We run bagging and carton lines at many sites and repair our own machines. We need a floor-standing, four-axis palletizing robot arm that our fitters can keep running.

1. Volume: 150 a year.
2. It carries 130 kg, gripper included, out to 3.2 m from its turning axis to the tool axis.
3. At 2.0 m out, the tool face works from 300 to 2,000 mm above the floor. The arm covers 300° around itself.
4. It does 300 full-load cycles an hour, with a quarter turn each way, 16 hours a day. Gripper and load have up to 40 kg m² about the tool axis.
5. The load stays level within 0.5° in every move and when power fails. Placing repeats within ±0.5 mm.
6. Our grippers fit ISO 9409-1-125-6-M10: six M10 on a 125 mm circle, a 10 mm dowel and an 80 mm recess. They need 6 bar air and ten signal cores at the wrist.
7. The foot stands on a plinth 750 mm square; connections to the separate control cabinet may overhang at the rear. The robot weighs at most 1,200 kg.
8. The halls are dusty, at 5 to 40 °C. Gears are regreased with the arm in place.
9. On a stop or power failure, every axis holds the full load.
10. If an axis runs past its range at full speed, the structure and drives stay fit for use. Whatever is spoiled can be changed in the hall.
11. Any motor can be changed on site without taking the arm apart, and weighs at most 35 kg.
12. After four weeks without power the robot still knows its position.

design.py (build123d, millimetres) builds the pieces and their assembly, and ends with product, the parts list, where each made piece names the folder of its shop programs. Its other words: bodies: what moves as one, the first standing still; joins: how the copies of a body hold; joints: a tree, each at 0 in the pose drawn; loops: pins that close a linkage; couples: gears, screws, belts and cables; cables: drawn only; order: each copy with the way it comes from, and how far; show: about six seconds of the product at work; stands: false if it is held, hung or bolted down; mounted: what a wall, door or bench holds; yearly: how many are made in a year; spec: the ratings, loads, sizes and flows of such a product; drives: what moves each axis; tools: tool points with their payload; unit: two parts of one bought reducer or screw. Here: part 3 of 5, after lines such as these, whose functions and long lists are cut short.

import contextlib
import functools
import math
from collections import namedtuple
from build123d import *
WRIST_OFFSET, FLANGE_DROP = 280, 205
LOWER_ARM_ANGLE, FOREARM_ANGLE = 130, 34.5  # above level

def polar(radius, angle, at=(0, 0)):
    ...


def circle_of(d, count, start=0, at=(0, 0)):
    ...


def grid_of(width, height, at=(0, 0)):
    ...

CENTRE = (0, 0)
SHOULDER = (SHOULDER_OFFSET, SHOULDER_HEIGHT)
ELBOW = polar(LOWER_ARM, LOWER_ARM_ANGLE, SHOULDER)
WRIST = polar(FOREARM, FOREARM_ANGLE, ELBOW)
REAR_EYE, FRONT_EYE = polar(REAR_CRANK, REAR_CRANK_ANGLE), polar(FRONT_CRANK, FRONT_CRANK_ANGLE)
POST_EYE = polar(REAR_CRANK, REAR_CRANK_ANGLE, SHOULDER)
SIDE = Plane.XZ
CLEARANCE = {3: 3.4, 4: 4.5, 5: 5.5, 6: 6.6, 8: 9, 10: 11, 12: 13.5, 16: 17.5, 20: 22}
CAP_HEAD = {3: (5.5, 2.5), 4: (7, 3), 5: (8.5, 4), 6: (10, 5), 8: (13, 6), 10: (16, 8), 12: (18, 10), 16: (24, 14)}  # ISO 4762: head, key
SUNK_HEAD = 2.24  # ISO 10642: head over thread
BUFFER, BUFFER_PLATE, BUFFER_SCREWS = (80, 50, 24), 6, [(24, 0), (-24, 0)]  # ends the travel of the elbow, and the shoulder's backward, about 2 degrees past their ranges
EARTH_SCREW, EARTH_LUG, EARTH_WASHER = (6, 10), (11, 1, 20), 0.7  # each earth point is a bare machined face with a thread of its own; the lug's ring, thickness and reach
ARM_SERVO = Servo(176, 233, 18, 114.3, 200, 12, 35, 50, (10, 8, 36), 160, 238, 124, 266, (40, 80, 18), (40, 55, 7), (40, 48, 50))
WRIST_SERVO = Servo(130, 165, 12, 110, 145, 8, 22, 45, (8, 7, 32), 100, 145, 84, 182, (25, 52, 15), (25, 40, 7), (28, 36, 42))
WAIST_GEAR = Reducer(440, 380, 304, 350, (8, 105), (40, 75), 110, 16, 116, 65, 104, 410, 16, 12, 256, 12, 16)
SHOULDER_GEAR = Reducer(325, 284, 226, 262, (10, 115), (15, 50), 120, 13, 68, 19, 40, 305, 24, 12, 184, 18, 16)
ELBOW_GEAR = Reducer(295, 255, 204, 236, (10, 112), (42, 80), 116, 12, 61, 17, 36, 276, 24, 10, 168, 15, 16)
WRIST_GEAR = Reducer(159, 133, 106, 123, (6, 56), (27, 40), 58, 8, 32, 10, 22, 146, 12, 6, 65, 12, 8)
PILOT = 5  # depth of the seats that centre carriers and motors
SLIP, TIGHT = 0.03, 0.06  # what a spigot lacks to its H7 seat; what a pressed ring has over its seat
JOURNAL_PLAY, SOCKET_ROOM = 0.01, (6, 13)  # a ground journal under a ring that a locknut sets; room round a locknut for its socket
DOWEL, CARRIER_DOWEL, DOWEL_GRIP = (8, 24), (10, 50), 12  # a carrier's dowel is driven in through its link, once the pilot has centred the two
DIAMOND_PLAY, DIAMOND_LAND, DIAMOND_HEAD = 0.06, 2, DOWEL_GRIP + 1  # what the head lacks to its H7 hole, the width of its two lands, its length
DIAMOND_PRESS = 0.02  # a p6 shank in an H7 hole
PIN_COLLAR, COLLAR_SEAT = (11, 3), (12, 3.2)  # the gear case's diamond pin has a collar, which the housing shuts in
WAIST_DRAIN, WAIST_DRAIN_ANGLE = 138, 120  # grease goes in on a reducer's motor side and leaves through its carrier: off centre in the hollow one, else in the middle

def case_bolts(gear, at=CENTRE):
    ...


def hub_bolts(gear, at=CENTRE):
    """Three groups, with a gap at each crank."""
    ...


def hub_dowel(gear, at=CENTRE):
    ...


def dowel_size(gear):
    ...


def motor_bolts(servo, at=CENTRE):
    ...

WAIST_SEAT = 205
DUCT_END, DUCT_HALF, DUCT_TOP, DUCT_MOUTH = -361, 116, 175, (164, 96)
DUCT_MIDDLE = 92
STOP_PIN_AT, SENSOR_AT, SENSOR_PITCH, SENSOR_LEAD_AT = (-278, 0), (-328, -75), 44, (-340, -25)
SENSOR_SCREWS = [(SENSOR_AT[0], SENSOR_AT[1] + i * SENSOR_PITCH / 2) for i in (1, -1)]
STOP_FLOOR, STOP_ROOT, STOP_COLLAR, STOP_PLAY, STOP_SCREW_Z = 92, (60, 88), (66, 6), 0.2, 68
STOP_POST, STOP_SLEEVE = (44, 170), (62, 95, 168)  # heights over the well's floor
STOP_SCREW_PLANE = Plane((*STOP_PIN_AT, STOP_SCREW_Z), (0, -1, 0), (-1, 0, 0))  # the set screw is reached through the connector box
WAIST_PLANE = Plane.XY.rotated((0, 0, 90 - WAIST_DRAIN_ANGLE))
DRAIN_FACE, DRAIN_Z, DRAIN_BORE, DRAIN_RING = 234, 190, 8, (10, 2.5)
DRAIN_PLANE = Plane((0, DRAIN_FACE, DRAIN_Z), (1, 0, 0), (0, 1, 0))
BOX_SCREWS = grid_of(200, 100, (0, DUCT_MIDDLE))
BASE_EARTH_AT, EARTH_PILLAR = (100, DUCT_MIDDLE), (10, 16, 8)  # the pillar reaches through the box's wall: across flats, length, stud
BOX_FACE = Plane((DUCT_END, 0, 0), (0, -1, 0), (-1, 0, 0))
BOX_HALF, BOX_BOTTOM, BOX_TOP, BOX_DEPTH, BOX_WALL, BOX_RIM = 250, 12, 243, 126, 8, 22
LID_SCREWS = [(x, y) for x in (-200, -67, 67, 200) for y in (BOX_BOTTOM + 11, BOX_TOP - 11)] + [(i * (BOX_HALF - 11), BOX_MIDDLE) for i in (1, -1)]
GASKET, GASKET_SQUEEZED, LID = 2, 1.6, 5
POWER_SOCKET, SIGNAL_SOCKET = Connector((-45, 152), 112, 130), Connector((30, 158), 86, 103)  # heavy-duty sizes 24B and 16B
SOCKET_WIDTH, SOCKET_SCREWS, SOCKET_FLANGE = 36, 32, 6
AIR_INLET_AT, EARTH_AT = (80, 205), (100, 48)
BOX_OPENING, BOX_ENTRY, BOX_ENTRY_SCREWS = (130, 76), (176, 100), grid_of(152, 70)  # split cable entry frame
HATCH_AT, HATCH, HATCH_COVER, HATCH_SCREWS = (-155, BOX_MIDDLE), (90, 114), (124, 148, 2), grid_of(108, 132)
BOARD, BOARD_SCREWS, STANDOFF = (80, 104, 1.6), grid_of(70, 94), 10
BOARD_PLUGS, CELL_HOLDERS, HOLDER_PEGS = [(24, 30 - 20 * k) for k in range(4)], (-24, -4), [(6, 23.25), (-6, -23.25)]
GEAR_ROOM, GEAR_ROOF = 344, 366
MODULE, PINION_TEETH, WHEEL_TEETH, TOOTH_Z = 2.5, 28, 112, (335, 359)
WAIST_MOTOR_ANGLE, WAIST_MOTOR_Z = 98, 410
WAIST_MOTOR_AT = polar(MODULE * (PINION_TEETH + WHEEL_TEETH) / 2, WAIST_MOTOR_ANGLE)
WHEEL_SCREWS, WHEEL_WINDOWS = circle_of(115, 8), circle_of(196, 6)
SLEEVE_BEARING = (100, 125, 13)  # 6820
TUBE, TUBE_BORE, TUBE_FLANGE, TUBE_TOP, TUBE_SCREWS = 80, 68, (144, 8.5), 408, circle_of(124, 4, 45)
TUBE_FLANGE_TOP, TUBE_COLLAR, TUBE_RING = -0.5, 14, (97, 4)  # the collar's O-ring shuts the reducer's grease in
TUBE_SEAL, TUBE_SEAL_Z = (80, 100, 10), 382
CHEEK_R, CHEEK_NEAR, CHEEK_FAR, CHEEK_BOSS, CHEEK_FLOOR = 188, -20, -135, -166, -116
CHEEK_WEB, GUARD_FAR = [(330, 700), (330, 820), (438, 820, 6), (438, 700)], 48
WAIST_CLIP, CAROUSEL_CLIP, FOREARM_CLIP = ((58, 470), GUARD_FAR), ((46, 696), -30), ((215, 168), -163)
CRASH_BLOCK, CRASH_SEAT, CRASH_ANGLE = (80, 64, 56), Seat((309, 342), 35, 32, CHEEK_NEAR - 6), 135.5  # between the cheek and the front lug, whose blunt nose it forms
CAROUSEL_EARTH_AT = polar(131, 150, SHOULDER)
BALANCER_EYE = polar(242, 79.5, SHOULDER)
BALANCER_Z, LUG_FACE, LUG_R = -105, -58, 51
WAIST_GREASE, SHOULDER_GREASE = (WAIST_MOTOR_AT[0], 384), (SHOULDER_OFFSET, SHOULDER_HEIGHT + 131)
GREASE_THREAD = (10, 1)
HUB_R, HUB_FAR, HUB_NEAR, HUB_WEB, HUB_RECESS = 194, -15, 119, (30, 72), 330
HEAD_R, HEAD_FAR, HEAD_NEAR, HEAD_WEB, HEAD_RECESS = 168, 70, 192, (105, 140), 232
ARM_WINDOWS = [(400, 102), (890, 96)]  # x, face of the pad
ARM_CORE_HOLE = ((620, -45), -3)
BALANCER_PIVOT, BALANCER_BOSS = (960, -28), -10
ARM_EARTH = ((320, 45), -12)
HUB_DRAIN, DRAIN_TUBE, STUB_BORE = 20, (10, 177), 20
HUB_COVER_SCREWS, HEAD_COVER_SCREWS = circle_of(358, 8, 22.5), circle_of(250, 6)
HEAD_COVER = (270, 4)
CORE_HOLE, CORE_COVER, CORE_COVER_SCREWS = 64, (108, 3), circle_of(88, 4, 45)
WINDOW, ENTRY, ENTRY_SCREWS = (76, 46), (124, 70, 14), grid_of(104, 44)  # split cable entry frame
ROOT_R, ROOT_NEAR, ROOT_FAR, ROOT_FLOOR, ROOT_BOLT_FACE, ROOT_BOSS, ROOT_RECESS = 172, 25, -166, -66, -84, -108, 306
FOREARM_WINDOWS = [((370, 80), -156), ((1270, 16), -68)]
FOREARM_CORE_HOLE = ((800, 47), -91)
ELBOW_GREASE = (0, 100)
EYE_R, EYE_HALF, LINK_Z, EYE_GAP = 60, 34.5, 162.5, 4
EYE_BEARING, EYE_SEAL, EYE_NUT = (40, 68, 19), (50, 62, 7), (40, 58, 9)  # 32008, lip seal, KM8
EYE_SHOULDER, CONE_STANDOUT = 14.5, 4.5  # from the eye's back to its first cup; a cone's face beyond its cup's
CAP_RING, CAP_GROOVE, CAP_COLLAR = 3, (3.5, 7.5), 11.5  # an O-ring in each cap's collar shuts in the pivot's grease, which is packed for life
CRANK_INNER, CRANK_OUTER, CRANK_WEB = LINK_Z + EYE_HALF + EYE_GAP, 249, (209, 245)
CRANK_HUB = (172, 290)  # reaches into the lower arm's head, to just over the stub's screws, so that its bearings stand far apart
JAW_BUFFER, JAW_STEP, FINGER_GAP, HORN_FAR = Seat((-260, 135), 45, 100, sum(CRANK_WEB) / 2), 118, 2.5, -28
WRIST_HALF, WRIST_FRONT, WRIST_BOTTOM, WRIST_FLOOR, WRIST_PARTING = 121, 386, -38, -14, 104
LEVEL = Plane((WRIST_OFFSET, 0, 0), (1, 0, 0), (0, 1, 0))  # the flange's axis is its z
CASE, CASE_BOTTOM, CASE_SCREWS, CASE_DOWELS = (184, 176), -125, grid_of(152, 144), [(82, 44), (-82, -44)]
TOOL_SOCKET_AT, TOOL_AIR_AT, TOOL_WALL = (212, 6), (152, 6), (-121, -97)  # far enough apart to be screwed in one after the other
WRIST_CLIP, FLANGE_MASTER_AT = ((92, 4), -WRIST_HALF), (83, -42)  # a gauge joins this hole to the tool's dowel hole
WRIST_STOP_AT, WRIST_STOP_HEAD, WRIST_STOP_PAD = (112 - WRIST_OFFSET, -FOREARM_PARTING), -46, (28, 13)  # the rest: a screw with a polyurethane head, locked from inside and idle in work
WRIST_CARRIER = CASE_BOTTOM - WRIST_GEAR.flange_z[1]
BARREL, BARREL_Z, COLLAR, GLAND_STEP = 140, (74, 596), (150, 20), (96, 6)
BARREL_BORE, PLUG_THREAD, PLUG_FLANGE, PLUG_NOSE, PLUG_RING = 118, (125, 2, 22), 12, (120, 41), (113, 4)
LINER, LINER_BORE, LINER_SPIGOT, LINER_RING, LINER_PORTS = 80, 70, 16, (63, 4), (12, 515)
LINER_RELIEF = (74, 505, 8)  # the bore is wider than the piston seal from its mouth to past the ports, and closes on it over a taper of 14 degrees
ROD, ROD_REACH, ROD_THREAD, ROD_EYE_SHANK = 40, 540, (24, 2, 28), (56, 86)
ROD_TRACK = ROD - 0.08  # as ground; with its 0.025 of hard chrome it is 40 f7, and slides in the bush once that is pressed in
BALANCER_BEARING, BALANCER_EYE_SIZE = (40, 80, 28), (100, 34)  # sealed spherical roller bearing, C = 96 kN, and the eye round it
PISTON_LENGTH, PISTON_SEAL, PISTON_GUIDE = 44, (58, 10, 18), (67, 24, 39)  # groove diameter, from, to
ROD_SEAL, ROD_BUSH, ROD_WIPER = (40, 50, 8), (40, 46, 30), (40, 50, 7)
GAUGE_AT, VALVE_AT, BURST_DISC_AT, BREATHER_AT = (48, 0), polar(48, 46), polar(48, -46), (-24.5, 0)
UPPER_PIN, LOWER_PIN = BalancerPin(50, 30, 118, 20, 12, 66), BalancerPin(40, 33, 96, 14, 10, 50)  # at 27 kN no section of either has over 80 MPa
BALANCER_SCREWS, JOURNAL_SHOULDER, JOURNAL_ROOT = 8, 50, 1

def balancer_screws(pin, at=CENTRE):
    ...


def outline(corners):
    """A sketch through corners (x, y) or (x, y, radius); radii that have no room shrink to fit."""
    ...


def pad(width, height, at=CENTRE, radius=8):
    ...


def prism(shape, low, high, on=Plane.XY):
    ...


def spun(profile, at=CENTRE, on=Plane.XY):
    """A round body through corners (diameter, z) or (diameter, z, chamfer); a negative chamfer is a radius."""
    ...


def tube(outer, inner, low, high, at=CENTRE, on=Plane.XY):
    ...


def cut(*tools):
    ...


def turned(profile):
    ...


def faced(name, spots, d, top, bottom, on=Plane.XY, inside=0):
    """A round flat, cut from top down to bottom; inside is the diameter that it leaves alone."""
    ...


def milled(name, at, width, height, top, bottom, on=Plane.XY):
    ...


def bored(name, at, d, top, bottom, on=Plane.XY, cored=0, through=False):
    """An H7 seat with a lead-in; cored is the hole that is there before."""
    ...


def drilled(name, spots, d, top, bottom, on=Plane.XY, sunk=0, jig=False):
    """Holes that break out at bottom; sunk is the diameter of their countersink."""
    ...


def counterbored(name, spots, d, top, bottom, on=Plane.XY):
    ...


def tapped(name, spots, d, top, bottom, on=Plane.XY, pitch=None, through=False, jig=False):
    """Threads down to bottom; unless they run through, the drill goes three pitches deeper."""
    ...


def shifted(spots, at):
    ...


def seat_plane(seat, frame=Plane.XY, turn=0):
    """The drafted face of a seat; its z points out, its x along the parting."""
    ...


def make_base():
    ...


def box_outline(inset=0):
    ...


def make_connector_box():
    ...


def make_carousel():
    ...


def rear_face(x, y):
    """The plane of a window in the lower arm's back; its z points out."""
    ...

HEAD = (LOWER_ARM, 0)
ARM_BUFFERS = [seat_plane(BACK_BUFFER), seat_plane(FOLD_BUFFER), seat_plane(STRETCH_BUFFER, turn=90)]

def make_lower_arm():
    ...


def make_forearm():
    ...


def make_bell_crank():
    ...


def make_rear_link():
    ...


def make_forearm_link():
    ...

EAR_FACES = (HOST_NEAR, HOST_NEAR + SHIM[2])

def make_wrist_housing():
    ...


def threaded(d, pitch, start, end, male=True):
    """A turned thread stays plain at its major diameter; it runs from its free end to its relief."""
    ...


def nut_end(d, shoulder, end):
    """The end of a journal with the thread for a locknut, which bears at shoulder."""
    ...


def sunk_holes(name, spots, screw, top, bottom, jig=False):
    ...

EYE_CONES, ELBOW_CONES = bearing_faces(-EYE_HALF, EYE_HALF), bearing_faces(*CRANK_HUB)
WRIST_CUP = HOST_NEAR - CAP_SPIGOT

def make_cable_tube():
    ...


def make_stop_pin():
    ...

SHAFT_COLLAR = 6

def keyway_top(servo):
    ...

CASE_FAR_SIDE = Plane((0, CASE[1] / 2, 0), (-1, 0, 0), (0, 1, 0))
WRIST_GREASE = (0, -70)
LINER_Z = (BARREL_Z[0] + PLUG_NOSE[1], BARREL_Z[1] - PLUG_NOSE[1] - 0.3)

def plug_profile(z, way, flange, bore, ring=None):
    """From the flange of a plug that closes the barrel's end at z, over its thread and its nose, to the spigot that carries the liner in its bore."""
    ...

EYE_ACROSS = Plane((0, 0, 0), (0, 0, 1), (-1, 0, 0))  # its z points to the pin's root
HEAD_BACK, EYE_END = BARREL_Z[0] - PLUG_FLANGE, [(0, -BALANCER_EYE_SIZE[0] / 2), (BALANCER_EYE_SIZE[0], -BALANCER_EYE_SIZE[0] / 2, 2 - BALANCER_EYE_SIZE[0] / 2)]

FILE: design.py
def balancer_eye(high):
    """Two flats up to high, and the bearing's seat, which is open on the locknut's side."""
    (d, width), (_, bore, ring) = BALANCER_EYE_SIZE, BALANCER_BEARING
    low = -d / 2 - 12
    for way in (1, -1):
        milled("flat", ((low + high) / 2, 0), high - low, d + 24, way * d / 2, way * width / 2, EYE_ACROSS)
    bored("bearing seat", CENTRE, bore - TIGHT, -width / 2, ring / 2, EYE_ACROSS)
    faced("opening for the pin", [CENTRE], bore - 6, ring / 2 - 1, width / 2, EYE_ACROSS)


def make_balancer_head():
    nose, ports = LINER_Z[0], [GAUGE_AT, VALVE_AT, BURST_DISC_AT]
    with BuildPart() as head:
        turned([*EYE_END, (BALANCER_EYE_SIZE[0], HEAD_BACK), *plug_profile(BARREL_Z[0], 1, (BARREL, PLUG_FLANGE), LINER_BORE, LINER_RING), (0, nose + LINER_SPIGOT)])
        balancer_eye(HEAD_BACK)
        drilled("gas ways", ports, DRAIN_BORE, HEAD_BACK, nose, jig=True)
        drilled("vent", [BREATHER_AT], DRAIN_BORE, HEAD_BACK, nose + LINER_SPIGOT, jig=True)
        tapped("gauge, charging valve, burst disc and breather", [*ports, BREATHER_AT], GREASE_THREAD[0], HEAD_BACK, HEAD_BACK + 12, pitch=GREASE_THREAD[1], jig=True)
    return head.part


COLLAR_FACE = BARREL_Z[1] + COLLAR[1]
GLAND_Z = (BARREL_Z[1] - PLUG_NOSE[1] - LINER_SPIGOT, COLLAR_FACE + GLAND_STEP[1])
ROD_GROOVES = [(GLAND_Z[0] + start, GLAND_Z[0] + start + ROD_SEAL[2] + 1) for start in (6, 22)]
WIPER_Z, BUSH_Z = GLAND_Z[1] - ROD_WIPER[2], GLAND_Z[1] - ROD_WIPER[2] - ROD_BUSH[2]


def make_balancer_gland():
    (inner, outer), bore = GLAND_Z, ROD + 0.4
    grooves = [corner for low, high in ROD_GROOVES for corner in ((bore, low), (ROD_SEAL[1], low), (ROD_SEAL[1], high), (bore, high))]
    with BuildPart() as gland:
        turned([*plug_profile(BARREL_Z[1], -1, COLLAR, LINER_RELIEF[0]), (bore, inner, 0.5), *grooves, (bore, BUSH_Z), (ROD_BUSH[1], BUSH_Z), (ROD_BUSH[1], WIPER_Z, 0.5),
                (ROD_WIPER[1], WIPER_Z), (ROD_WIPER[1], outer, 0.5), (GLAND_STEP[0], outer, 1), (GLAND_STEP[0], COLLAR_FACE)])
        counterbored("pin spanner holes", circle_of(122, 2), 8, COLLAR_FACE, COLLAR_FACE - 8)
    return gland.part


def blind_thread(name, top, way):
    d, pitch, length = ROD_THREAD
    tapped(name, [CENTRE], d, top, top + way * (length + 1), pitch=pitch)


def make_balancer_piston():
    d = LINER_BORE - 0.4
    grooves = [corner for root, low, high in (PISTON_SEAL, PISTON_GUIDE) for corner in ((d, low), (root, low), (root, high), (d, high))]
    with BuildPart() as piston:
        turned([(0, 0), (d, 0, 1), *grooves, (d, PISTON_LENGTH, 1), (0, PISTON_LENGTH)])
        blind_thread("rod", 0, 1)
        counterbored("pin spanner holes", circle_of(46, 2), 8, PISTON_LENGTH, PISTON_LENGTH - 8)
    return piston.part


def make_balancer_rod():
    """Along z from the middle of its eye; both threads are set with threadlocker."""
    (d, pitch, length), ends = ROD_THREAD, []
    for z, way in ((ROD_EYE_SHANK[1], -1), (ROD_REACH, 1)):
        ends.append([(0, z + way * length), (d, z + way * length, 1.5), (d, z + way * 4), (d - 3, z + way * 4), (d - 3, z), (ROD_TRACK, z, 1.5)])
        threaded(d, pitch, z + way * length, z + way * 4)
    with BuildPart() as rod:
        turned(ends[0] + ends[1][::-1])
    return rod.part


def make_rod_eye():
    d, (shank, end) = BALANCER_EYE_SIZE[0], ROD_EYE_SHANK
    with BuildPart() as eye:
        turned([*EYE_END, (d, 22, -40), (shank, 58), (shank, end, 1), (0, end)])
        blind_thread("rod", end, -1)
        balancer_eye(58)
    return eye.part


def balancer_pin(size, reach):
    """Along z from the face that it is screwed to; reach is the way to the middle of its bearing."""
    journal, _, width = BALANCER_BEARING
    shoulder, pilot = reach - width / 2, size.pilot - SLIP
    taper = [(size.neck, shoulder - 24), (JOURNAL_SHOULDER, shoulder - 6)] if size.neck > JOURNAL_SHOULDER else []
    with BuildPart() as pin:
        turned([(0, -size.depth), (pilot, -size.depth, 1), (pilot, 0), (size.flange, 0, 0.5), (size.flange, size.thick, 0.5), (size.neck, size.thick, -4), *taper,
                (JOURNAL_SHOULDER, shoulder, 0.5), (journal - JOURNAL_PLAY, shoulder, -JOURNAL_ROOT), *nut_end(journal, shoulder + width, shoulder + width + 11)])
        drilled("screws", balancer_screws(size), CLEARANCE[size.screw], size.thick, 0)
    return pin.part


def make_upper_balancer_pin():
    return balancer_pin(UPPER_PIN, BALANCER_BOSS - BALANCER_Z)


def make_lower_balancer_pin():
    return balancer_pin(LOWER_PIN, LUG_FACE - BALANCER_Z)


# ================================================================ sheet pieces and the board
def round_cover(d, thick, screws, screw, sunk, bore=0):
    with BuildPart() as cover:
        with BuildSketch():
            Circle(d / 2)
            if bore:
                Circle(bore / 2, mode=Mode.SUBTRACT)
            if not sunk:
                with Locations(screws):
                    Circle(CLEARANCE[screw] / 2, mode=Mode.SUBTRACT)
        extrude(amount=thick)
        if sunk:
            sunk_holes("screws", screws, screw, thick, 0, jig=True)
    return cover.part

HUB_COVER = (2 * HUB_R, 6)


def make_hub_cover():
    return round_cover(*HUB_COVER, HUB_COVER_SCREWS, 6, sunk=True)


def make_head_cover():
    return round_cover(*HEAD_COVER, HEAD_COVER_SCREWS, 4, sunk=True, bore=2 * EYE_R + 6)


def make_core_cover():
    return round_cover(*CORE_COVER, CORE_COVER_SCREWS, 6, sunk=False)


def socket_screws(socket, at=None):
    return grid_of(SOCKET_SCREWS, socket.screws, at or socket.at)


def make_connector_plate():
    with BuildPart() as plate:
        with BuildSketch():
            add(box_outline(1))
            add([pad(SOCKET_WIDTH, socket.opening, socket.at, 3) for socket in (POWER_SOCKET, SIGNAL_SOCKET)] + [pad(*HATCH, HATCH_AT, 4)], mode=Mode.SUBTRACT)
            with Locations(LID_SCREWS):
                Circle(CLEARANCE[6] / 2, mode=Mode.SUBTRACT)
        extrude(amount=LID)
        tapped("socket screws", socket_screws(POWER_SOCKET) + socket_screws(SIGNAL_SOCKET), 4, LID, 0, through=True, jig=True)
        tapped("battery cover screws", shifted(HATCH_SCREWS, HATCH_AT), 5, LID, 0, through=True, jig=True)
        tapped("earth screw", [EARTH_AT], 6, LID, 0, through=True, jig=True)
        tapped("air inlet", [AIR_INLET_AT], 16, LID, 0, pitch=1.5, through=True, jig=True)
    return plate.part


def make_box_gasket():
    with BuildPart() as gasket:
        with BuildSketch():
            add(box_outline(1))
            add(box_outline(BOX_RIM), mode=Mode.SUBTRACT)
            with Locations(LID_SCREWS):
                Circle(CLEARANCE[6] / 2, mode=Mode.SUBTRACT)
        extrude(amount=GASKET)
    return gasket.part


def make_hatch_gasket():
    with BuildPart() as gasket:
        with BuildSketch():
            RectangleRounded(*HATCH_COVER[:2], 6)
            RectangleRounded(*HATCH, 4, mode=Mode.SUBTRACT)
            with Locations(HATCH_SCREWS):
                Circle(CLEARANCE[5] / 2, mode=Mode.SUBTRACT)
        extrude(amount=GASKET)
    return gasket.part


def make_battery_cover():
    with BuildPart() as cover:
        with BuildSketch():
            RectangleRounded(*HATCH_COVER[:2], 6)
            with Locations(HATCH_SCREWS):
                Circle(CLEARANCE[5] / 2, mode=Mode.SUBTRACT)
        extrude(amount=HATCH_COVER[2])
        drilled("clinch standoffs", BOARD_SCREWS, 4.2, HATCH_COVER[2], 0, jig=True)
    return cover.part


def make_battery_board():
    with BuildPart() as board:
        with BuildSketch():
            Rectangle(*BOARD[:2])
            with Locations(BOARD_SCREWS):
                Circle(1.6, mode=Mode.SUBTRACT)
            with Locations([(x + holder, y) for holder in CELL_HOLDERS for x, y in HOLDER_PEGS]):
                Circle(1.3, mode=Mode.SUBTRACT)
        extrude(amount=BOARD[2])
    return board.part


# ================================================================ bought parts
def solid(*bodies, less=()):
    with BuildPart() as piece:
        add(list(bodies))
        if less:
            cut(*less)
    return piece.part


def pegs(d, spots, low, high):
    peg = tube(d, 0, low, high)
    return [peg.moved(Pos(*spot)) for spot in spots]


def polygon(across, sides, turn=0):
    return outline(circle_of(across / math.cos(math.pi / sides), sides, turn + 180 / sides))


def torus(middle, cord, z=0):
    return Solid.make_torus(middle / 2, cord / 2).moved(Pos(0, 0, z))


@functools.cache
def cap_screw(d, length):  # ISO 4762
    head, key = CAP_HEAD[d]
    return solid(spun([(0, -length), (d, -length, 0.5), (d, 0), (head, 0), (head, d, d / 10), (0, d)]), less=[prism(polygon(key, 6), 0.45 * d, d)])


@functools.cache
def sunk_screw(d, length):  # ISO 10642
    head = SUNK_HEAD * d
    return solid(spun([(0, -length), (d, -length, 0.5), (d, (d - head) / 2), (head, 0), (0, 0)]), less=[prism(polygon(round(0.62 * d), 6), -0.44 * d, 0)])


def set_screw(d, length):  # ISO 4026
    return solid(spun([(0, -length), (d, -length, d / 8), (d, 0, 0.5), (0, 0)]), less=[prism(polygon(d / 2, 6), -d / 2, 0)])


def rest_screw():
    d, height = WRIST_STOP_PAD
    return spun([(0, -45), (12, -45, 0.5), (12, 0), (d, 0), (d, height, -3), (0, height)])


def hex_nut(d, across, height):  # ISO 4032, ISO 4035
    return solid(prism(polygon(across, 6), 0, height), less=[tube(d, 0, 0, height)])


def dowel(d, length):  # ISO 2338 m6
    return spun([(0, 0), (d + 0.01, 0, 0.8), (d + 0.01, length, 0.8), (0, length)])


def diamond_pin(d, length, collar=None):
    """A p6 shank, and from z = 0 a head with a tapered nose, which is relieved toward +x and -x."""
    head, shank, waist = d - DIAMOND_PLAY, d + DIAMOND_PRESS, 0.35 * d
    neck = [(collar[0], DIAMOND_HEAD), (collar[0], DIAMOND_HEAD + collar[1]), (shank, DIAMOND_HEAD + collar[1])] if collar else [(shank, DIAMOND_HEAD)]
    flanks = [(waist, 0), (DIAMOND_LAND / 2, d / 2 - 0.1), (d, d), (d, -d), (DIAMOND_LAND / 2, 0.1 - d / 2)]
    return solid(spun([(0, 0), (head - 2, 0), (head, 3), (head, DIAMOND_HEAD), *neck, (shank, length, 0.8), (0, length)]),
                 less=[prism(outline(flanks), 0, DIAMOND_HEAD).moved(Rot(0, 0, turn)) for turn in (0, 180)])


def o_ring(bore, cord):
    return solid(torus(bore + cord, cord))


def lip_seal(shaft, outside, width):
    """As moulded: its lip is under the shaft's size and its jacket over the seat's."""
    return spun([(shaft - 1.2, 0.6 * width), (shaft + 2, 0), (outside + 0.3, 0), (outside + 0.3, width), (outside - 3, width), (outside - 3, 2), (shaft + 4, 2), (shaft + 4, width), (shaft + 1, width)])


def cone(bearing):
    """Inner ring and rollers of a tapered roller bearing, from the face that takes the thrust."""
    bore, outside, width = bearing
    return spun([(bore, 0, 0.5), (outside - 12, 0), (outside - 12, CONE_STANDOUT), (outside - 6, CONE_STANDOUT), (outside - 12, width - 2), (bore + 8, width - 2), (bore + 8, width), (bore, width, 0.5)])


def cup(bearing):
    _, outside, width = bearing
    return spun([(outside - 5.9, CONE_STANDOUT), (outside, CONE_STANDOUT, 0.3), (outside, width, 0.5), (outside - 11.9, width), (outside - 11.9, width - 2)])


def ball_ring(bearing, inner):
    bore, outside, width = bearing
    middle, ball = (bore + outside) / 2, 0.3 * (outside - bore)
    if inner:
        return solid(tube(middle - ball / 2, bore, 0, width), less=[torus(middle, ball + 0.1, width / 2)])
    return solid(tube(outside, middle + ball / 2, 0, width), torus(middle, ball, width / 2))


def locknut(thread, outside, width):
    slots = [prism(pad(5, 6, (outside / 2, 0), 0), 0, width).moved(Rot(0, 0, 90 * k)) for k in range(4)]
    return solid(spun([(thread, 0), (outside - 8, 0), (outside, 2), (outside, width), (thread, width)]), less=slots)


def spherical_ring(inner):
    """A ring of a spherical roller bearing; the inner one has the rollers and the seals."""
    bore, outside, width = BALANCER_BEARING
    race, half = outside / 2 - 4, width / 2
    if inner:
        rollers = tube(outside, bore + 8, 1 - half, half - 1) & Solid.make_sphere(race - 0.05)
        return solid(spun([(bore, -half, 1.1), (bore + 10, -half), (bore + 10, half), (bore, half, 1.1)]), rollers)
    return solid(spun([(bore, -half), (outside, -half, 1), (outside, half, 1), (bore, half)]), less=[Solid.make_sphere(race)])


# servo motors: the shaft points along z from the flange, the plugs along x
def servo_rooms(servo):
    """Where the front bearing, the stator, the rear bearing and the brake begin and end."""
    width, back = servo.bearing[2], -round(0.58 * servo.body)
    return (-4 - width, -4), (back, -width - 10), (back - 6 - width, back - 6), (8 - servo.body, back - width - 12)


ENCODER_PLUG, PLUG_GRIP = (16, 22, 36), 10  # thread, diameter, length


def power_socket(servo):
    return Plane((servo.square / 2 + 8, 0, -round(0.78 * servo.body)), (0, 1, 0), (1, 0, 0))


def encoder_socket(servo):
    return Plane((servo.cap / 2 + 6, 0, -(servo.body + servo.length) / 2), (0, 1, 0), (1, 0, 0))


def motor_ring(servo):
    return round(servo.spigot) + 4, 2.5


def servo_housing(servo):
    front, stator, _, brake = servo_rooms(servo)
    journal, race, _ = servo.bearing
    (ring, cord), block = motor_ring(servo), servo.plug[0] + 12
    ribs = [prism(pad(8, 6, (servo.square / 2 - 4, y), 0), stator[0] - 6, -servo.plate).moved(Rot(0, 0, 90 * k)) for k in range(4) for y in (-0.13 * servo.square, 0, 0.13 * servo.square)]
    _, seat, width = servo.seal
    flutes = pegs(servo.circle - servo.square + 8, motor_bolts(servo), -servo.body, -servo.plate)
    rooms = spun([(0, PILOT), (seat, PILOT), (seat, PILOT - width), (journal + 1, PILOT - width), (journal + 1, front[1]), (race, front[1]), (race, stator[1]), (servo.stator, stator[1]), (servo.stator, stator[0]), (race, stator[0]),
                  (race, brake[1]), (0.85 * servo.stator, brake[1]), (0.85 * servo.stator, brake[0]), (20, brake[0]), (20, -servo.body), (0, -servo.body)])
    return solid(prism(pad(servo.square, servo.square, radius=0), -servo.plate, 0) & tube(servo.corners, 0, -servo.plate, 0), spun([(0, 0), (servo.spigot - SLIP, 0), (servo.spigot - SLIP, PILOT, 0.5), (0, PILOT)]),
                 prism(polygon(servo.square - 4, 8), stator[0] - 6, -servo.plate), prism(polygon(servo.square, 8), 24 - servo.body, stator[0] - 6), prism(polygon(servo.square - 18, 8), -servo.body, 24 - servo.body),
                 *ribs, prism(pad(block, block, radius=4), -12, 0, power_socket(servo)), tube(servo.plug[0], 0, 0, PLUG_GRIP, on=power_socket(servo)),
                 less=[rooms, *flutes, tube(ring + 2 * cord + 1, ring - 0.6, -0.8 * cord, 0), *pegs(CLEARANCE[servo.screw], motor_bolts(servo), -servo.plate, 0)])


def servo_seal(servo):
    """It runs on the journal, with its lip toward the reducer's grease."""
    return solid(lip_seal(*servo.seal).moved(Pos(0, 0, PILOT - servo.seal[2])))


def servo_stator(servo):
    (low, high), gap = servo_rooms(servo)[1], 0.6 * servo.stator + 2
    return spun([(gap, low + 14), (gap + 6, low + 14), (gap + 6, low + 2, -4), (servo.stator - 10, low + 2, -4), (servo.stator - 10, low + 14), (servo.stator, low + 14),
                 (servo.stator, high - 14), (servo.stator - 10, high - 14), (servo.stator - 10, high - 2, -4), (gap + 6, high - 2, -4), (gap + 6, high - 14), (gap, high - 14)])


def shaft_screw(servo):
    return 8 if servo is ARM_SERVO else 6


def shaft_key(servo):  # DIN 6885 A
    width, height, length = servo.key
    along = Plane((servo.shaft / 2 + 3 - height, 0, SHAFT_COLLAR + 2 + length / 2), (0, 0, 1), (1, 0, 0))
    return solid(prism(SlotOverall(length, width, mode=Mode.PRIVATE), 0, height, along))


def servo_rotor(servo):
    _, (low, high), rear, brake = servo_rooms(servo)
    journal, core, end = servo.bearing[0], 0.6 * servo.stator, servo.shaft_length
    return solid(spun([(0, -servo.body - 16), (16, -servo.body - 16), (16, brake[0] + 2), (journal, brake[0] + 2), (journal, rear[1]), (journal + 6, rear[1]), (journal + 6, low + 14), (core, low + 14), (core, high - 14),
                       (journal + 6, high - 14), (journal + 6, high + 6), (journal, high + 6), (journal, SHAFT_COLLAR), (servo.shaft, SHAFT_COLLAR), (servo.shaft, end, 1), (0, end)]),
                 less=[shaft_key(servo), tube(shaft_screw(servo), 0, end - 24, end)])


def servo_brake(servo):
    (low, high), d, hub = servo_rooms(servo)[3], 0.85 * servo.stator, servo.bearing[0] + 1
    return spun([(hub, low), (d, low), (d, high - 12), (d - 16, high - 12), (d - 16, high - 5), (d, high - 5), (d, high), (hub, high)])


def servo_encoder(servo):
    return solid(spun([(0, -servo.length), (servo.cap, -servo.length, -6), (servo.cap, -servo.body), (17, -servo.body), (17, -servo.body - 18), (0, -servo.body - 18)]),
                 prism(pad(24, 24, radius=3), -12, 0, encoder_socket(servo)), tube(ENCODER_PLUG[0], 0, 0, PLUG_GRIP, on=encoder_socket(servo)))


def plug(thread, d, length):
    return spun([(thread, 0), (d, 0, 1), (d, 16), (d - 6, 16), (d - 6, length - 10), (d - 4, length - 10), (d - 4, length, 2), (0, length), (0, PLUG_GRIP), (thread, PLUG_GRIP)])


# cycloidal reducers: z runs from the carrier's output face toward the motor
def reducer_rooms(gear):
    """Width of the output seal and of a main bearing, and where the two cycloid discs begin and end."""
    seal, bearing = round(0.08 * gear.carrier_z), round(0.16 * gear.carrier_z)
    return seal, bearing, gear.case_z[0] + seal + bearing, gear.case_z[1] - bearing


def main_ball(gear):
    return (gear.race + gear.carrier) / 2 - 0.1 * (gear.race - gear.carrier), 0.3 * (gear.race - gear.carrier) + 2


def crank_spots(gear):
    return circle_of(2 * gear.cranks, 3)


def carrier_posts(gear, low, high, play=0):
    inner, outer = (gear.cranks - 6 if gear.hollow < 100 else gear.cranks) - play, gear.carrier / 2 - 2 + play
    sectors = [outline([polar(r, 120 * k + a) for r, angles in ((inner, (38 - play, 82 + play)), (outer, (86 + play, 60, 34 - play))) for a in angles]) for k in range(3)]
    return [prism(sector, low, high) for sector in sectors]


def reducer_case(gear):
    (start, end), (near, far), (_, _, low, high) = gear.case_z, gear.flange_z, reducer_rooms(gear)
    spigot = gear.spigot - SLIP
    back = [(spigot, end, 1)] if end - far < 35 else [(spigot, far + 32, 1), (gear.spigot - 10, far + 32), (gear.spigot - 10, end)]
    hole = CLEARANCE[gear.bolt] if gear in (WAIST_GEAR, WRIST_GEAR) else gear.bolt
    return solid(spun([(gear.race, start), (gear.spigot, start), (gear.spigot, near), (gear.flange, near, 0.5), (gear.flange, far, 0.5), (spigot, far), (spigot, far + 6), (gear.spigot - 5, far + 6),
                       (gear.spigot - 5, far + 10), (spigot, far + 10), *back, (gear.race, end), (gear.race, high), (gear.race - 8, high), (gear.race - 8, low), (gear.race, low)]),
                 less=pegs(hole, case_bolts(gear), near, far))


def hub_thread(gear):
    return round(1.75 * gear.hub_bolt)


def drain(gear):
    return polar(WAIST_DRAIN, WAIST_DRAIN_ANGLE) if gear is WAIST_GEAR else CENTRE


def reducer_carrier(gear):
    _, bearing, low, high = reducer_rooms(gear)
    crank, through = round(0.1 * gear.spigot) + 0.1, gear.hollow > 100
    races = [torus(main_ball(gear)[0], main_ball(gear)[1] + 0.1, z) for z in (low - bearing / 2, high + bearing / 2)]
    seat = [tube(SLEEVE_BEARING[1], 0, gear.carrier_z - SLEEVE_BEARING[2], gear.carrier_z)] if through else []
    return solid(spun([(0, 0), (gear.carrier - SLIP, 0, 1), (gear.carrier - SLIP, low), (0, low)]), tube(gear.carrier, 0, high, gear.carrier_z), *carrier_posts(gear, low, high),
                 less=[tube(gear.hollow, 0, 0 if through else low, gear.carrier_z), *seat, *races, *pegs(crank, crank_spots(gear), low - 5, gear.carrier_z),
                       *pegs(gear.hub_bolt, hub_bolts(gear), 0, hub_thread(gear)), *pegs(dowel_size(gear)[0], hub_dowel(gear), 0, DOWEL_GRIP + 1),
                       *pegs(DRAIN_BORE if through else GREASE_THREAD[0], [drain(gear)], 0, low)])


def main_bearing(gear):
    """Outer ring and balls; the inner race is ground into the carrier."""
    width, (middle, ball) = reducer_rooms(gear)[1], main_ball(gear)
    return solid(tube(gear.race, middle + ball / 2, 0, width), torus(middle, ball, width / 2))


def cycloid_disc(gear):  # its lobes lie within the rim
    _, _, low, high = reducer_rooms(gear)
    thick = (high - low) / 2 - 0.5
    return solid(tube(gear.race - 8.4, gear.hollow + 4, 0, thick), less=[*carrier_posts(gear, 0, thick, 2), *pegs(round(0.15 * gear.spigot) + 0.1, crank_spots(gear), 0, thick)])


def planet_crank(gear):
    _, _, low, high = reducer_rooms(gear)
    shaft, journal, wheel, z = round(0.1 * gear.spigot), round(0.15 * gear.spigot), 2 * (gear.cranks - gear.sun), gear.carrier_z + 2
    return spun([(0, low - 4), (shaft, low - 4), (shaft, low + 0.1), (journal, low + 0.1), (journal, high - 0.1), (shaft, high - 0.1), (shaft, z), (wheel, z), (wheel, z + gear.planet), (0, z + gear.planet)])


def input_tip(gear, distance):
    """How far the input gear reaches from a motor flange that lies `distance` from the carrier's face."""
    return distance - gear.carrier_z + (6 if gear is WRIST_GEAR else 14)


def input_gear(gear, servo, distance):
    end, tip, hub, hole = servo.shaft_length, input_tip(gear, distance), servo.shaft + 17, CLEARANCE[shaft_screw(servo)]
    return solid(spun([(servo.shaft, SHAFT_COLLAR, 0.5), (hub, SHAFT_COLLAR, 1), (hub, end + 8, 1), (2 * gear.sun - 1, end + 8), (2 * gear.sun - 1, tip, 1), (hole, tip), (hole, end + 0.5), (servo.shaft, end + 0.5)]),
                 less=[prism(pad(keyway_top(servo), servo.key[0], (keyway_top(servo) / 2, 0), 0), SHAFT_COLLAR, end)])


def sun_sleeve():
    gear, d = WAIST_GEAR, SLEEVE_BEARING[0] + 0.02
    low, face, top = gear.carrier_z - SLEEVE_BEARING[2], TOOTH_Z[0] - WAIST_SEAT, GEAR_ROOF + SLEEVE_BEARING[2] - WAIST_SEAT
    return solid(spun([(TUBE + 4, low), (d, low, 0.5), (d, gear.carrier_z), (d + 6, gear.carrier_z), (d + 6, gear.carrier_z + 2), (2 * gear.sun - 1, gear.carrier_z + 2), (2 * gear.sun - 1, face), (d, face), (d, top, 1), (TUBE + 4, top)]),
                 less=pegs(6, WHEEL_SCREWS, face - 16, face))


# fittings
def fitting(thread, length, across, *top):
    """A hexagon on a stud that points down; top is the profile above the hexagon."""
    return solid(spun([(0, -length), (thread, -length, 0.5), (thread, 0), (0, 0)]), prism(polygon(across, 6), 0, 5), *([spun([(0, 5), *top, (0, top[-1][1])])] if top else []))


def bumper(size=BUFFER):
    return solid(prism(pad(*size[:2], radius=4), 0, size[2]), less=[*pegs(CLEARANCE[8], BUFFER_SCREWS, 0, BUFFER_PLATE), *pegs(15, BUFFER_SCREWS, BUFFER_PLATE, size[2])])


def earth_pillar():
    (across, length, stud), (d, depth) = EARTH_PILLAR, EARTH_SCREW
    return solid(prism(polygon(across, 6), 0, length), tube(d, 0, -stud, 0), less=[tube(d, 0, length - depth, length)])


LUG_BARREL = Plane((0, 0, 3), (0, 1, 0), (1, 0, 0))


def ring_lug():  # DIN 46234
    ring, thick, reach = EARTH_LUG
    return solid(tube(ring, 0, 0, thick), prism(pad(reach - 6, 5, (reach / 2 - 3, 0), 0), 0, thick), tube(5.6, 0, reach - 8, reach, on=LUG_BARREL), less=[tube(6.5, 0, 0, thick)])


def lock_washer():  # DIN 6798
    return tube(11, 6.4, 0, EARTH_WASHER)


def drain_tube():
    (d, length), thread = DRAIN_TUBE, GREASE_THREAD[0]
    return solid(tube(d, 0, -8, length - 12), prism(polygon(13, 6), length - 12, length), less=[tube(6, 0, -8, length), tube(thread, 0, length - 10, length)])


def pressure_gauge():
    return fitting(GREASE_THREAD[0], 10, 14, (12, 5), (12, 9), (40, 9), (40, 25))


TOOL_STUD = 30


def angled_socket(thread, size):
    """Screwed through a wall at z = 0: the lead comes in at the stud's end, the tool's plug goes on below."""
    down = Plane((0, 0, size / 2 + 2), (1, 0, 0), (0, -1, 0))
    return solid(spun([(0, -TOOL_STUD), (thread, -TOOL_STUD, 0.5), (thread, 0), (0, 0)]), prism(pad(size, size, radius=3), 0, size + 4), tube(size - 4, size - 12, 0, size / 2 + 18, on=down))


def bulkhead_socket(socket):
    body = socket.opening - 2
    return solid(prism(pad(SOCKET_WIDTH + 8, socket.screws + 12, radius=4), 0, SOCKET_FLANGE), prism(pad(SOCKET_WIDTH + 6, body + 6, radius=5), SOCKET_FLANGE, 29), prism(pad(SOCKET_WIDTH - 2, body, radius=4), -16, 0),
                 less=[prism(pad(SOCKET_WIDTH - 2, body - 2, radius=3), 14, 29), *pegs(CLEARANCE[4], socket_screws(socket, CENTRE), 0, SOCKET_FLANGE)])


SENSOR = (28, 28, 95)


def home_sensor():
    return solid(prism(pad(SENSOR_PITCH + 12, SENSOR[1], radius=3), 0, 8), prism(pad(*SENSOR[:2], radius=3), 8, SENSOR[2]),
                 less=pegs(CLEARANCE[5], [(i * SENSOR_PITCH / 2, 0) for i in (1, -1)], 0, 8))


# diameter and place in the bundle of each cable that runs up the arm
ARM_BUNDLE = {"elbow power": (13, CENTRE), "tool signal": (8, polar(14.5, 0)), "wrist power": (10, polar(14.5, 72)), "tool air": (10, polar(14.5, -72)),
              "elbow encoder": (7, polar(14.5, 144)), "wrist encoder": (7, polar(14.5, -144))}
FOREARM_BUNDLE = {**{name: size for name, size in ARM_BUNDLE.items() if not name.startswith("elbow")}, "wrist encoder": (7, polar(14.5, 180))}
WAIST_BUNDLE = {"waist power": (13, (-14, 20)), "shoulder power": (13, (14, 20)), "waist encoder": (7, (-26, 5)), "shoulder encoder": (7, (26, 5)),
                **{name: (d, (x, y - 13)) for name, (d, (x, y)) in ARM_BUNDLE.items()}}
EARTH_STRAP = (4, (17, 17))
Clip = namedtuple("Clip", "bundle size centre")
SMALL_CLIP, LARGE_CLIP, CLIP_FOOT = Clip({**ARM_BUNDLE, "earth strap": EARTH_STRAP}, 50, (-52, 0, 26)), Clip(WAIST_BUNDLE, 84, (-WAIST_CLIP[0][0], 0, GUARD_FAR - 5)), 4


def harness_clip(clip):
    """A split block on a foot; its rubber insert has a hole for each cable and grips it; the holes are drawn open"""
    block, reach = Plane(clip.centre, (1, 0, 0), (0, -1, 0)), 10 - clip.centre[0]
    return solid(prism(pad(clip.size, clip.size, radius=6), -12, 12, block), prism(pad(reach, 24, (10 - reach / 2, 0), 0), 0, CLIP_FOOT),
                 less=[*[tube(d + 1, 0, -12, 12, at, block) for d, at in clip.bundle.values()], tube(CLEARANCE[8], 0, 0, CLIP_FOOT)])


# diameter of each cable that leaves the connector box, and its place in the box's entry frame
BOX_BUNDLE = {"wrist power": (10, (-49, 16)), "waist power": (13, (-41, 2)), "elbow power": (13, (-49, -13)), "shoulder power": (13, (-41, -28)), "home sensor": (5, (28, 24)),
              "waist encoder": (7, (40, 15)), "elbow encoder": (7, (28, 6)), "wrist encoder": (7, (40, -3)), "shoulder encoder": (7, (28, -12)), "tool signal": (8, (40, -21)), "tool air": (10, (28, -31))}


def cable_entry(bundle, size=ENTRY[:2], screws=ENTRY_SCREWS):
    """Its rubber grommets close on the cables and grip them; they are drawn open"""
    return solid(prism(pad(*size, radius=6), 0, ENTRY[2]), less=[*[tube(d + 1, 0, 0, ENTRY[2], at) for d, at in bundle.values()], *pegs(CLEARANCE[6], screws, 0, ENTRY[2])])


def cable_gland():  # M12
    return solid(spun([(0, -8), (12, -8), (12, 5.5), (16.8, 5.5), (16.8, 16), (12, 22), (0, 22)]), prism(polygon(15, 6, 30), 0, 3.5))


def grease_nipple():  # DIN 71412
    return fitting(GREASE_THREAD[0], 7, 11, (4.8, 5), (4.8, 8), (6.5, 10), (4, 13))


def piston_seal():
    """As moulded: its crown is over the bore's size."""
    (root, low, high), crown = PISTON_SEAL, LINER_BORE + 1.5
    return spun([(root, low + 0.1), (root + 4, low + 0.1), (crown, low + 3), (crown, high - 3), (root + 4, high - 0.1), (root, high - 0.1)])


def guide_ring():
    root, low, high = PISTON_GUIDE
    return tube(LINER_BORE - 0.1, root, low + 0.1, high - 0.1)


# ================================================================ places
FLIP, SAME = Rot(180, 0, 0), Location()


def side_place(at, angle=0, z=0):
    return SIDE.location * Pos(*at, z) * Rot(0, 0, angle)


def places(place, spots, z=0, turn=SAME):
    return [place * Pos(*spot, z) * turn for spot in spots]


def toward(start, end):
    return Plane(start.position, (0, 1, 0), end.position - start.position).location


AT_ARM, AT_FOREARM, AT_CRANK, AT_WRIST = side_place(SHOULDER, LOWER_ARM_ANGLE), side_place(ELBOW, FOREARM_ANGLE), side_place(ELBOW), side_place(WRIST)
AT_SIDE, AT_LEVEL, AT_BOX = SIDE.location, AT_WRIST * LEVEL.location, BOX_FACE.location
AT_LID = AT_BOX * Pos(0, 0, BOX_DEPTH + GASKET_SQUEEZED)
AT_HATCH, AT_BOX_ENTRY = AT_LID * Pos(*HATCH_AT, LID + GASKET_SQUEEZED), AT_BOX * Pos(0, DUCT_MIDDLE, 4 + BOX_WALL)
AT_BOARD = AT_HATCH * Pos(0, 0, HATCH_COVER[2] - STANDOFF) * FLIP
AT_FLANGE = AT_LEVEL * Pos(0, 0, -FLANGE_DROP)

WAIST_CARRIER, WAIST_CASE = WAIST_PLANE.offset(WAIST_SEAT).location, Pos(0, 0, WAIST_SEAT)
SHOULDER_CARRIER, SHOULDER_CASE = AT_ARM * Pos(0, 0, HUB_WEB[0]) * FLIP, side_place(SHOULDER, 0, HUB_WEB[0]) * FLIP
ELBOW_CARRIER, ELBOW_CASE = AT_ARM * Pos(*HEAD, HEAD_WEB[0]) * FLIP, AT_FOREARM * Pos(0, 0, HEAD_WEB[0]) * FLIP
FLANGE_CARRIER = FLANGE_CASE = AT_LEVEL * Pos(0, 0, WRIST_CARRIER)
AT_SLEEVE = WAIST_CASE * Rot(0, 0, WAIST_MOTOR_ANGLE)
AT_WHEEL = AT_SLEEVE * Pos(0, 0, TOOTH_Z[0] - WAIST_SEAT)
SLEEVE_BEARINGS = [Pos(0, 0, WAIST_SEAT + WAIST_GEAR.carrier_z - SLEEVE_BEARING[2]), Pos(0, 0, GEAR_ROOF)]

ARM_MOTORS = [Pos(*WAIST_MOTOR_AT, WAIST_MOTOR_Z) * Rot(0, 180, 0), side_place(SHOULDER, 180, CHEEK_BOSS), side_place(ELBOW, FOREARM_ANGLE - 90, ROOT_BOSS)]
ARM_ROTORS = [Pos(*WAIST_MOTOR_AT, WAIST_MOTOR_Z) * Rot(0, 0, WAIST_MOTOR_ANGLE + 180 + 180 / PINION_TEETH) * FLIP, *ARM_MOTORS[1:]]
WRIST_MOTOR = AT_LEVEL * Pos(0, 0, WRIST_BOTTOM) * Rot(0, 0, 90) * FLIP
POWER_PLUGS, ENCODER_PLUGS = ([motor * socket(ARM_SERVO).location for motor in ARM_MOTORS] + [WRIST_MOTOR * socket(WRIST_SERVO).location] for socket in (power_socket, encoder_socket))
SHOULDER_REACH, ELBOW_REACH, WRIST_REACH = HUB_WEB[0] - CHEEK_BOSS, HEAD_WEB[0] - ROOT_BOSS, WRIST_BOTTOM - WRIST_CARRIER  # motor flange to carrier face

# the four link pivots, in the links' middle plane with z toward the cap: post, crank rear, crank front, wrist
PIVOTS = [side_place(POST_EYE, 0, LINK_Z), AT_CRANK * Pos(*REAR_EYE, LINK_Z) * FLIP, AT_CRANK * Pos(*FRONT_EYE, LINK_Z) * FLIP, AT_WRIST * Pos(*FRONT_EYE, LINK_Z)]
EYES = [side_place(POST_EYE, LOWER_ARM_ANGLE, LINK_Z), PIVOTS[1] * Rot(0, 0, -LOWER_ARM_ANGLE), PIVOTS[2] * Rot(0, 0, -FOREARM_ANGLE), PIVOTS[3] * Rot(0, 0, FOREARM_ANGLE)]
EARS = [AT_WRIST, AT_WRIST * FLIP]
EYE_ROWS = [pivot * row for pivot in PIVOTS for row in (Pos(0, 0, EYE_CONES[0]), Pos(0, 0, EYE_CONES[1]) * FLIP)] + [ear * Pos(0, 0, WRIST_CUP - EYE_BEARING[2]) for ear in EARS]
ELBOW_ROWS = [AT_CRANK * Pos(0, 0, ELBOW_CONES[0]), AT_CRANK * Pos(0, 0, ELBOW_CONES[1]) * FLIP]
EYE_CAPS, WRIST_CAPS = [eye * Pos(0, 0, EYE_HALF) for eye in EYES], [ear * Pos(0, 0, face) for ear, face in zip(EARS, EAR_FACES)]
ELBOW_CAP, PIN_COVERS = AT_CRANK * Pos(0, 0, CRANK_HUB[1]), places(AT_CRANK, (REAR_EYE, FRONT_EYE), CRANK_OUTER)

UPPER_SEAT, LOWER_SEAT = AT_ARM * Pos(*BALANCER_PIVOT, BALANCER_BOSS) * FLIP, side_place(BALANCER_EYE, 0, LUG_FACE) * FLIP
BALANCER_BEARINGS = [AT_ARM * Pos(*BALANCER_PIVOT, BALANCER_Z) * FLIP, side_place(BALANCER_EYE, 0, BALANCER_Z) * FLIP]
AT_BARREL, AT_ROD = toward(*BALANCER_BEARINGS), toward(*BALANCER_BEARINGS[::-1])
AT_PISTON = AT_ROD * Pos(0, 0, ROD_REACH)

ARM_ENTRIES = [AT_ARM * rear_face(*window).location * Rot(0, 0, turn) for window, turn in zip(ARM_WINDOWS, (180, 0))]
FOREARM_ENTRIES = [AT_FOREARM * Pos(*at, face) * FLIP * Rot(0, 0, turn) for (at, face), turn in zip(FOREARM_WINDOWS, (0, 180))]
CORE_COVERS = [arm * Pos(*at, face) * FLIP for arm, (at, face) in ((AT_ARM, ARM_CORE_HOLE), (AT_FOREARM, FOREARM_CORE_HOLE))]
CLIPS = [host * Pos(*at, face) * Rot(0, 0, turn) * FLIP
         for host, (at, face), turn in ((AT_SIDE, CAROUSEL_CLIP, 0), (AT_FOREARM, FOREARM_CLIP, 90), (AT_WRIST, WRIST_CLIP, -90), (AT_SIDE, WAIST_CLIP, 0))]
BUFFERS, AT_CRASH = [AT_CRANK * seat_plane(JAW_BUFFER, turn=90).location, *[AT_ARM * face.location for face in ARM_BUFFERS]], seat_plane(CRASH_SEAT, SIDE, 90).location
# the earth points of base, carousel and lower arm; each lug points along x
EARTH_POINTS = [AT_BOX * Pos(*BASE_EARTH_AT, EARTH_PILLAR[1]) * Rot(0, 0, -45), side_place(CAROUSEL_EARTH_AT, 170, CHEEK_FAR) * FLIP, AT_ARM * Pos(*ARM_EARTH[0], ARM_EARTH[1]) * Rot(0, 0, 90) * FLIP]
TOOL_SOCKET, TOOL_AIR = places(AT_WRIST, (TOOL_SOCKET_AT, TOOL_AIR_AT), TOOL_WALL[0], Rot(0, 180, 0))
TOOL_SOCKET_SIZE, TOOL_AIR_SIZE = (20, 30), (16, 22)
GREASE_INLETS = [AT_SIDE * Pos(*WAIST_GREASE, 1 - WAIST_MOTOR_AT[1] - ARM_SERVO.square / 2) * FLIP, AT_SIDE * Pos(*SHOULDER_GREASE, CHEEK_FAR) * FLIP,
                 AT_FOREARM * Pos(*ELBOW_GREASE, ROOT_BOSS) * FLIP, AT_LEVEL * CASE_FAR_SIDE.location * Pos(*WRIST_GREASE)]
GREASE_DRAINS = [DRAIN_PLANE.location, SHOULDER_CARRIER * FLIP, ELBOW_CARRIER * FLIP * Pos(0, 0, DRAIN_TUBE[1]), FLANGE_CARRIER * FLIP]
CASE_DIAMOND = AT_LEVEL * Pos(*CASE_DOWELS[1], WRIST_BOTTOM - COLLAR_SEAT[1] + PIN_COLLAR[1] + DIAMOND_HEAD) * Rot(0, 0, math.degrees(math.atan2(*CASE_DOWELS[0][::-1]))) * FLIP
CARRIER_DOWELS = [carrier * Pos(*hub_dowel(gear)[0], DOWEL_GRIP) * FLIP
                  for carrier, gear in ((WAIST_CARRIER, WAIST_GEAR), (SHOULDER_CARRIER, SHOULDER_GEAR), (ELBOW_CARRIER, ELBOW_GEAR), (FLANGE_CARRIER, WRIST_GEAR))]
AT_HEAD_BACK = AT_BARREL * Pos(0, 0, HEAD_BACK)


def bearing_rows(gear, case):
    _, width, low, high = reducer_rooms(gear)
    return [case * Pos(0, 0, low - width), case * Pos(0, 0, high)]


def disc_rows(gear, carrier):
    *_, low, high = reducer_rooms(gear)
    return [carrier * Pos(0, 0, low), carrier * Pos(0, 0, (low + high) / 2 + 0.5)]


def output_seal(gear):
    return solid(lip_seal(gear.carrier, gear.race, reducer_rooms(gear)[0]).moved(Pos(0, 0, gear.case_z[0])))


def case_ring(gear):
    return gear.spigot - 5, 3


def cap_ring(bearing):
    return bearing[1] + 1, CAP_RING


def motor_bearings(servo, motors):
    front, _, rear, _ = servo_rooms(servo)
    return [motor * Pos(0, 0, z) for motor in motors for z in (front[0], rear[0])]


if __name__ == "__main__":
    assembly = Compound(children=[
        # base and connector box
        Location() * make_base(),  # Base-1
        Pos(0, 0, WAIST_SEAT) * make_cable_tube(),  # Cable tube-1
        *[p * sunk_screw(6, 20) for p in places(WAIST_CASE, TUBE_SCREWS, TUBE_FLANGE_TOP)],  # Tube screw

        Pos(0, 0, WAIST_SEAT + TUBE_COLLAR - 6.5) * o_ring(*TUBE_RING),  # Tube O-ring-1
        Pos(*STOP_PIN_AT, STOP_FLOOR) * make_stop_pin(),  # Stop pin-1
        Pos(*STOP_PIN_AT, STOP_FLOOR) * tube(STOP_SLEEVE[0], STOP_POST[0] - 1, *STOP_SLEEVE[1:]),  # Stop sleeve-1
        STOP_SCREW_PLANE.location * Pos(0, 0, (STOP_ROOT[0] - STOP_PLAY) / 2 + 20) * set_screw(8, 20),  # Stop pin screw-1
        Pos(0, WAIST_DRAIN, WAIST_SEAT - 0.4 * DRAIN_RING[1]) * o_ring(*DRAIN_RING),  # Drain O-ring-1
        Pos(*SENSOR_AT, DUCT_TOP) * Rot(0, 0, 90) * home_sensor(),  # Home sensor-1
        *[p * cap_screw(5, 16) for p in places(SAME, SENSOR_SCREWS, DUCT_TOP + 8)],  # Sensor screw
        Pos(*SENSOR_LEAD_AT, DUCT_TOP) * cable_gland(),  # Sensor gland-1
        AT_BOX * make_connector_box(),  # Connector box-1
        *[p * cap_screw(8, 30) for p in places(AT_BOX, BOX_SCREWS, 4 + BOX_WALL)],  # Box screw
        AT_BOX_ENTRY * cable_entry(BOX_BUNDLE, BOX_ENTRY, BOX_ENTRY_SCREWS),  # Box cable entry-1
        *[p * cap_screw(6, 25) for p in places(AT_BOX_ENTRY, BOX_ENTRY_SCREWS, ENTRY[2])],  # Box entry screw
        AT_BOX * Pos(0, 0, BOX_DEPTH) * make_box_gasket(),  # Box gasket-1
        AT_LID * make_connector_plate(),  # Connector plate-1
        *[p * cap_screw(6, 16) for p in places(AT_LID, LID_SCREWS, LID)],  # Plate screw
        AT_LID * Pos(*POWER_SOCKET.at, LID) * bulkhead_socket(POWER_SOCKET),  # Power socket-1
        AT_LID * Pos(*SIGNAL_SOCKET.at, LID) * bulkhead_socket(SIGNAL_SOCKET),  # Signal socket-1
        *[p * cap_screw(4, 12) for p in places(AT_LID, socket_screws(POWER_SOCKET) + socket_screws(SIGNAL_SOCKET), LID + SOCKET_FLANGE)],  # Socket screw
        AT_LID * Pos(*AIR_INLET_AT, LID) * fitting(16, 18, 19, (17, 5), (17, 16)),  # Air inlet-1
        AT_LID * Pos(*EARTH_AT) * FLIP * cap_screw(6, 16),  # Earth screw-1
        AT_LID * Pos(*EARTH_AT, LID) * lock_washer(),  # Earth lock washer-1
        AT_LID * Pos(*EARTH_AT, LID + EARTH_WASHER) * hex_nut(6, 10, 5.2),  # Earth nut-1
        AT_BOX * Pos(*BASE_EARTH_AT) * earth_pillar(),  # Earth pillar-1
        *[p * ring_lug() for p in EARTH_POINTS],  # Earth lug
        *[p * Pos(0, 0, EARTH_LUG[1]) * lock_washer() for p in EARTH_POINTS],  # Earth lug washer
        *[p * Pos(0, 0, EARTH_LUG[1] + EARTH_WASHER) * cap_screw(*EARTH_SCREW) for p in EARTH_POINTS],  # Earth lug screw
        AT_LID * Pos(*HATCH_AT, LID) * make_hatch_gasket(),  # Hatch gasket-1
        AT_HATCH * make_battery_cover(),  # Battery cover-1
        *[p * cap_screw(5, 10) for p in places(AT_HATCH, HATCH_SCREWS, HATCH_COVER[2])],  # Battery cover screw
        *[p * tube(4.2, 3, 0, STANDOFF) for p in places(AT_HATCH, BOARD_SCREWS, HATCH_COVER[2], FLIP)],  # Standoff
        AT_BOARD * make_battery_board(),  # Battery board-1
        *[p * cap_screw(3, 6) for p in places(AT_BOARD, BOARD_SCREWS, BOARD[2])],  # Board screw
        # links
        Location() * make_carousel(),  # Carousel-1
        AT_ARM * make_lower_arm(),  # Lower arm-1
        AT_FOREARM * make_forearm(),  # Forearm-1
        AT_WRIST * make_wrist_housing(),  # Wrist housing-1
        AT_CRANK * make_bell_crank(),  # Bell crank-1
        EYES[0] * make_rear_link(),  # Rear link-1
        AT_CRANK * Pos(*FRONT_EYE, LINK_Z) * Rot(0, 0, FOREARM_ANGLE) * make_forearm_link(),  # Forearm link-1
        *[p * diamond_pin(*CARRIER_DOWEL) for p in CARRIER_DOWELS[:3]],  # Carrier dowel
        CARRIER_DOWELS[3] * diamond_pin(*DOWEL),  # Diamond pin-1
        CASE_DIAMOND * diamond_pin(*DOWEL, PIN_COLLAR),  # Collar pin-1
        AT_LEVEL * Pos(*CASE_DOWELS[0], WRIST_BOTTOM - DOWEL_GRIP) * dowel(*DOWEL),  # Dowel-1
        *[p * grease_nipple() for p in GREASE_INLETS],  # Grease nipple
        *[p * fitting(GREASE_THREAD[0], 8, 11) for p in GREASE_DRAINS],  # Grease plug
        ELBOW_CARRIER * FLIP * drain_tube(),  # Drain tube-1
        *[p * bumper() for p in BUFFERS],  # Bumper
        *[p * cap_screw(8, 20) for buffer in BUFFERS for p in places(buffer, BUFFER_SCREWS, BUFFER_PLATE)],  # Bumper screw
        AT_CRASH * bumper(CRASH_BLOCK),  # Crash block-1
        *[p * cap_screw(8, 20) for p in places(AT_CRASH, BUFFER_SCREWS, BUFFER_PLATE)],  # Crash block screw
        # servo motors of waist, shoulder and elbow
        *[p * servo_housing(ARM_SERVO) for p in ARM_MOTORS],  # Motor housing
        *[p * servo_stator(ARM_SERVO) for p in ARM_MOTORS],  # Stator
        *[p * servo_rotor(ARM_SERVO) for p in ARM_ROTORS],  # Rotor
        *[p * ball_ring(ARM_SERVO.bearing, True) for p in motor_bearings(ARM_SERVO, ARM_MOTORS)],  # Motor bearing inner
        *[p * ball_ring(ARM_SERVO.bearing, False) for p in motor_bearings(ARM_SERVO, ARM_MOTORS)],  # Motor bearing outer
        *[p * servo_brake(ARM_SERVO) for p in ARM_MOTORS],  # Brake
        *[p * servo_encoder(ARM_SERVO) for p in ARM_MOTORS],  # Encoder
        *[p * shaft_key(ARM_SERVO) for p in ARM_ROTORS],  # Motor key
        *[p * servo_seal(ARM_SERVO) for p in ARM_MOTORS],  # Motor oil seal
        *[p * Pos(0, 0, -0.4 * motor_ring(ARM_SERVO)[1]) * o_ring(*motor_ring(ARM_SERVO)) for p in ARM_MOTORS],  # Motor O-ring
        *[p * cap_screw(12, 40) for motor in ARM_MOTORS for p in places(motor, motor_bolts(ARM_SERVO), -ARM_SERVO.plate, FLIP)],  # Motor screw
        *[p * plug(*ARM_SERVO.plug) for p in POWER_PLUGS[:3]],  # Power plug
        POWER_PLUGS[3] * plug(*WRIST_SERVO.plug),  # Wrist power plug-1
        *[p * plug(*ENCODER_PLUG) for p in ENCODER_PLUGS],  # Encoder plug
        # waist
        WAIST_CASE * reducer_case(WAIST_GEAR),  # Waist reducer case-1
        WAIST_CARRIER * reducer_carrier(WAIST_GEAR),  # Waist reducer carrier-1
        *[p * main_bearing(WAIST_GEAR) for p in bearing_rows(WAIST_GEAR, WAIST_CASE)],  # Waist main bearing
        *[p * cycloid_disc(WAIST_GEAR) for p in disc_rows(WAIST_GEAR, WAIST_CARRIER)],  # Waist cycloid disc
        *[p * planet_crank(WAIST_GEAR) for p in places(WAIST_CARRIER, crank_spots(WAIST_GEAR))],  # Waist planet crank
        WAIST_CASE * output_seal(WAIST_GEAR),  # Waist output seal-1
        WAIST_CASE * Pos(0, 0, WAIST_GEAR.flange_z[1] + 8) * o_ring(*case_ring(WAIST_GEAR)),  # Waist O-ring-1
        AT_SLEEVE * sun_sleeve(),  # Waist sun sleeve-1
        *[p * ball_ring(SLEEVE_BEARING, True) for p in SLEEVE_BEARINGS],  # Sleeve bearing inner
        *[p * ball_ring(SLEEVE_BEARING, False) for p in SLEEVE_BEARINGS],  # Sleeve bearing outer
        Pos(0, 0, TUBE_SEAL_Z + TUBE_SEAL[2]) * FLIP * lip_seal(*TUBE_SEAL),  # Tube seal-1
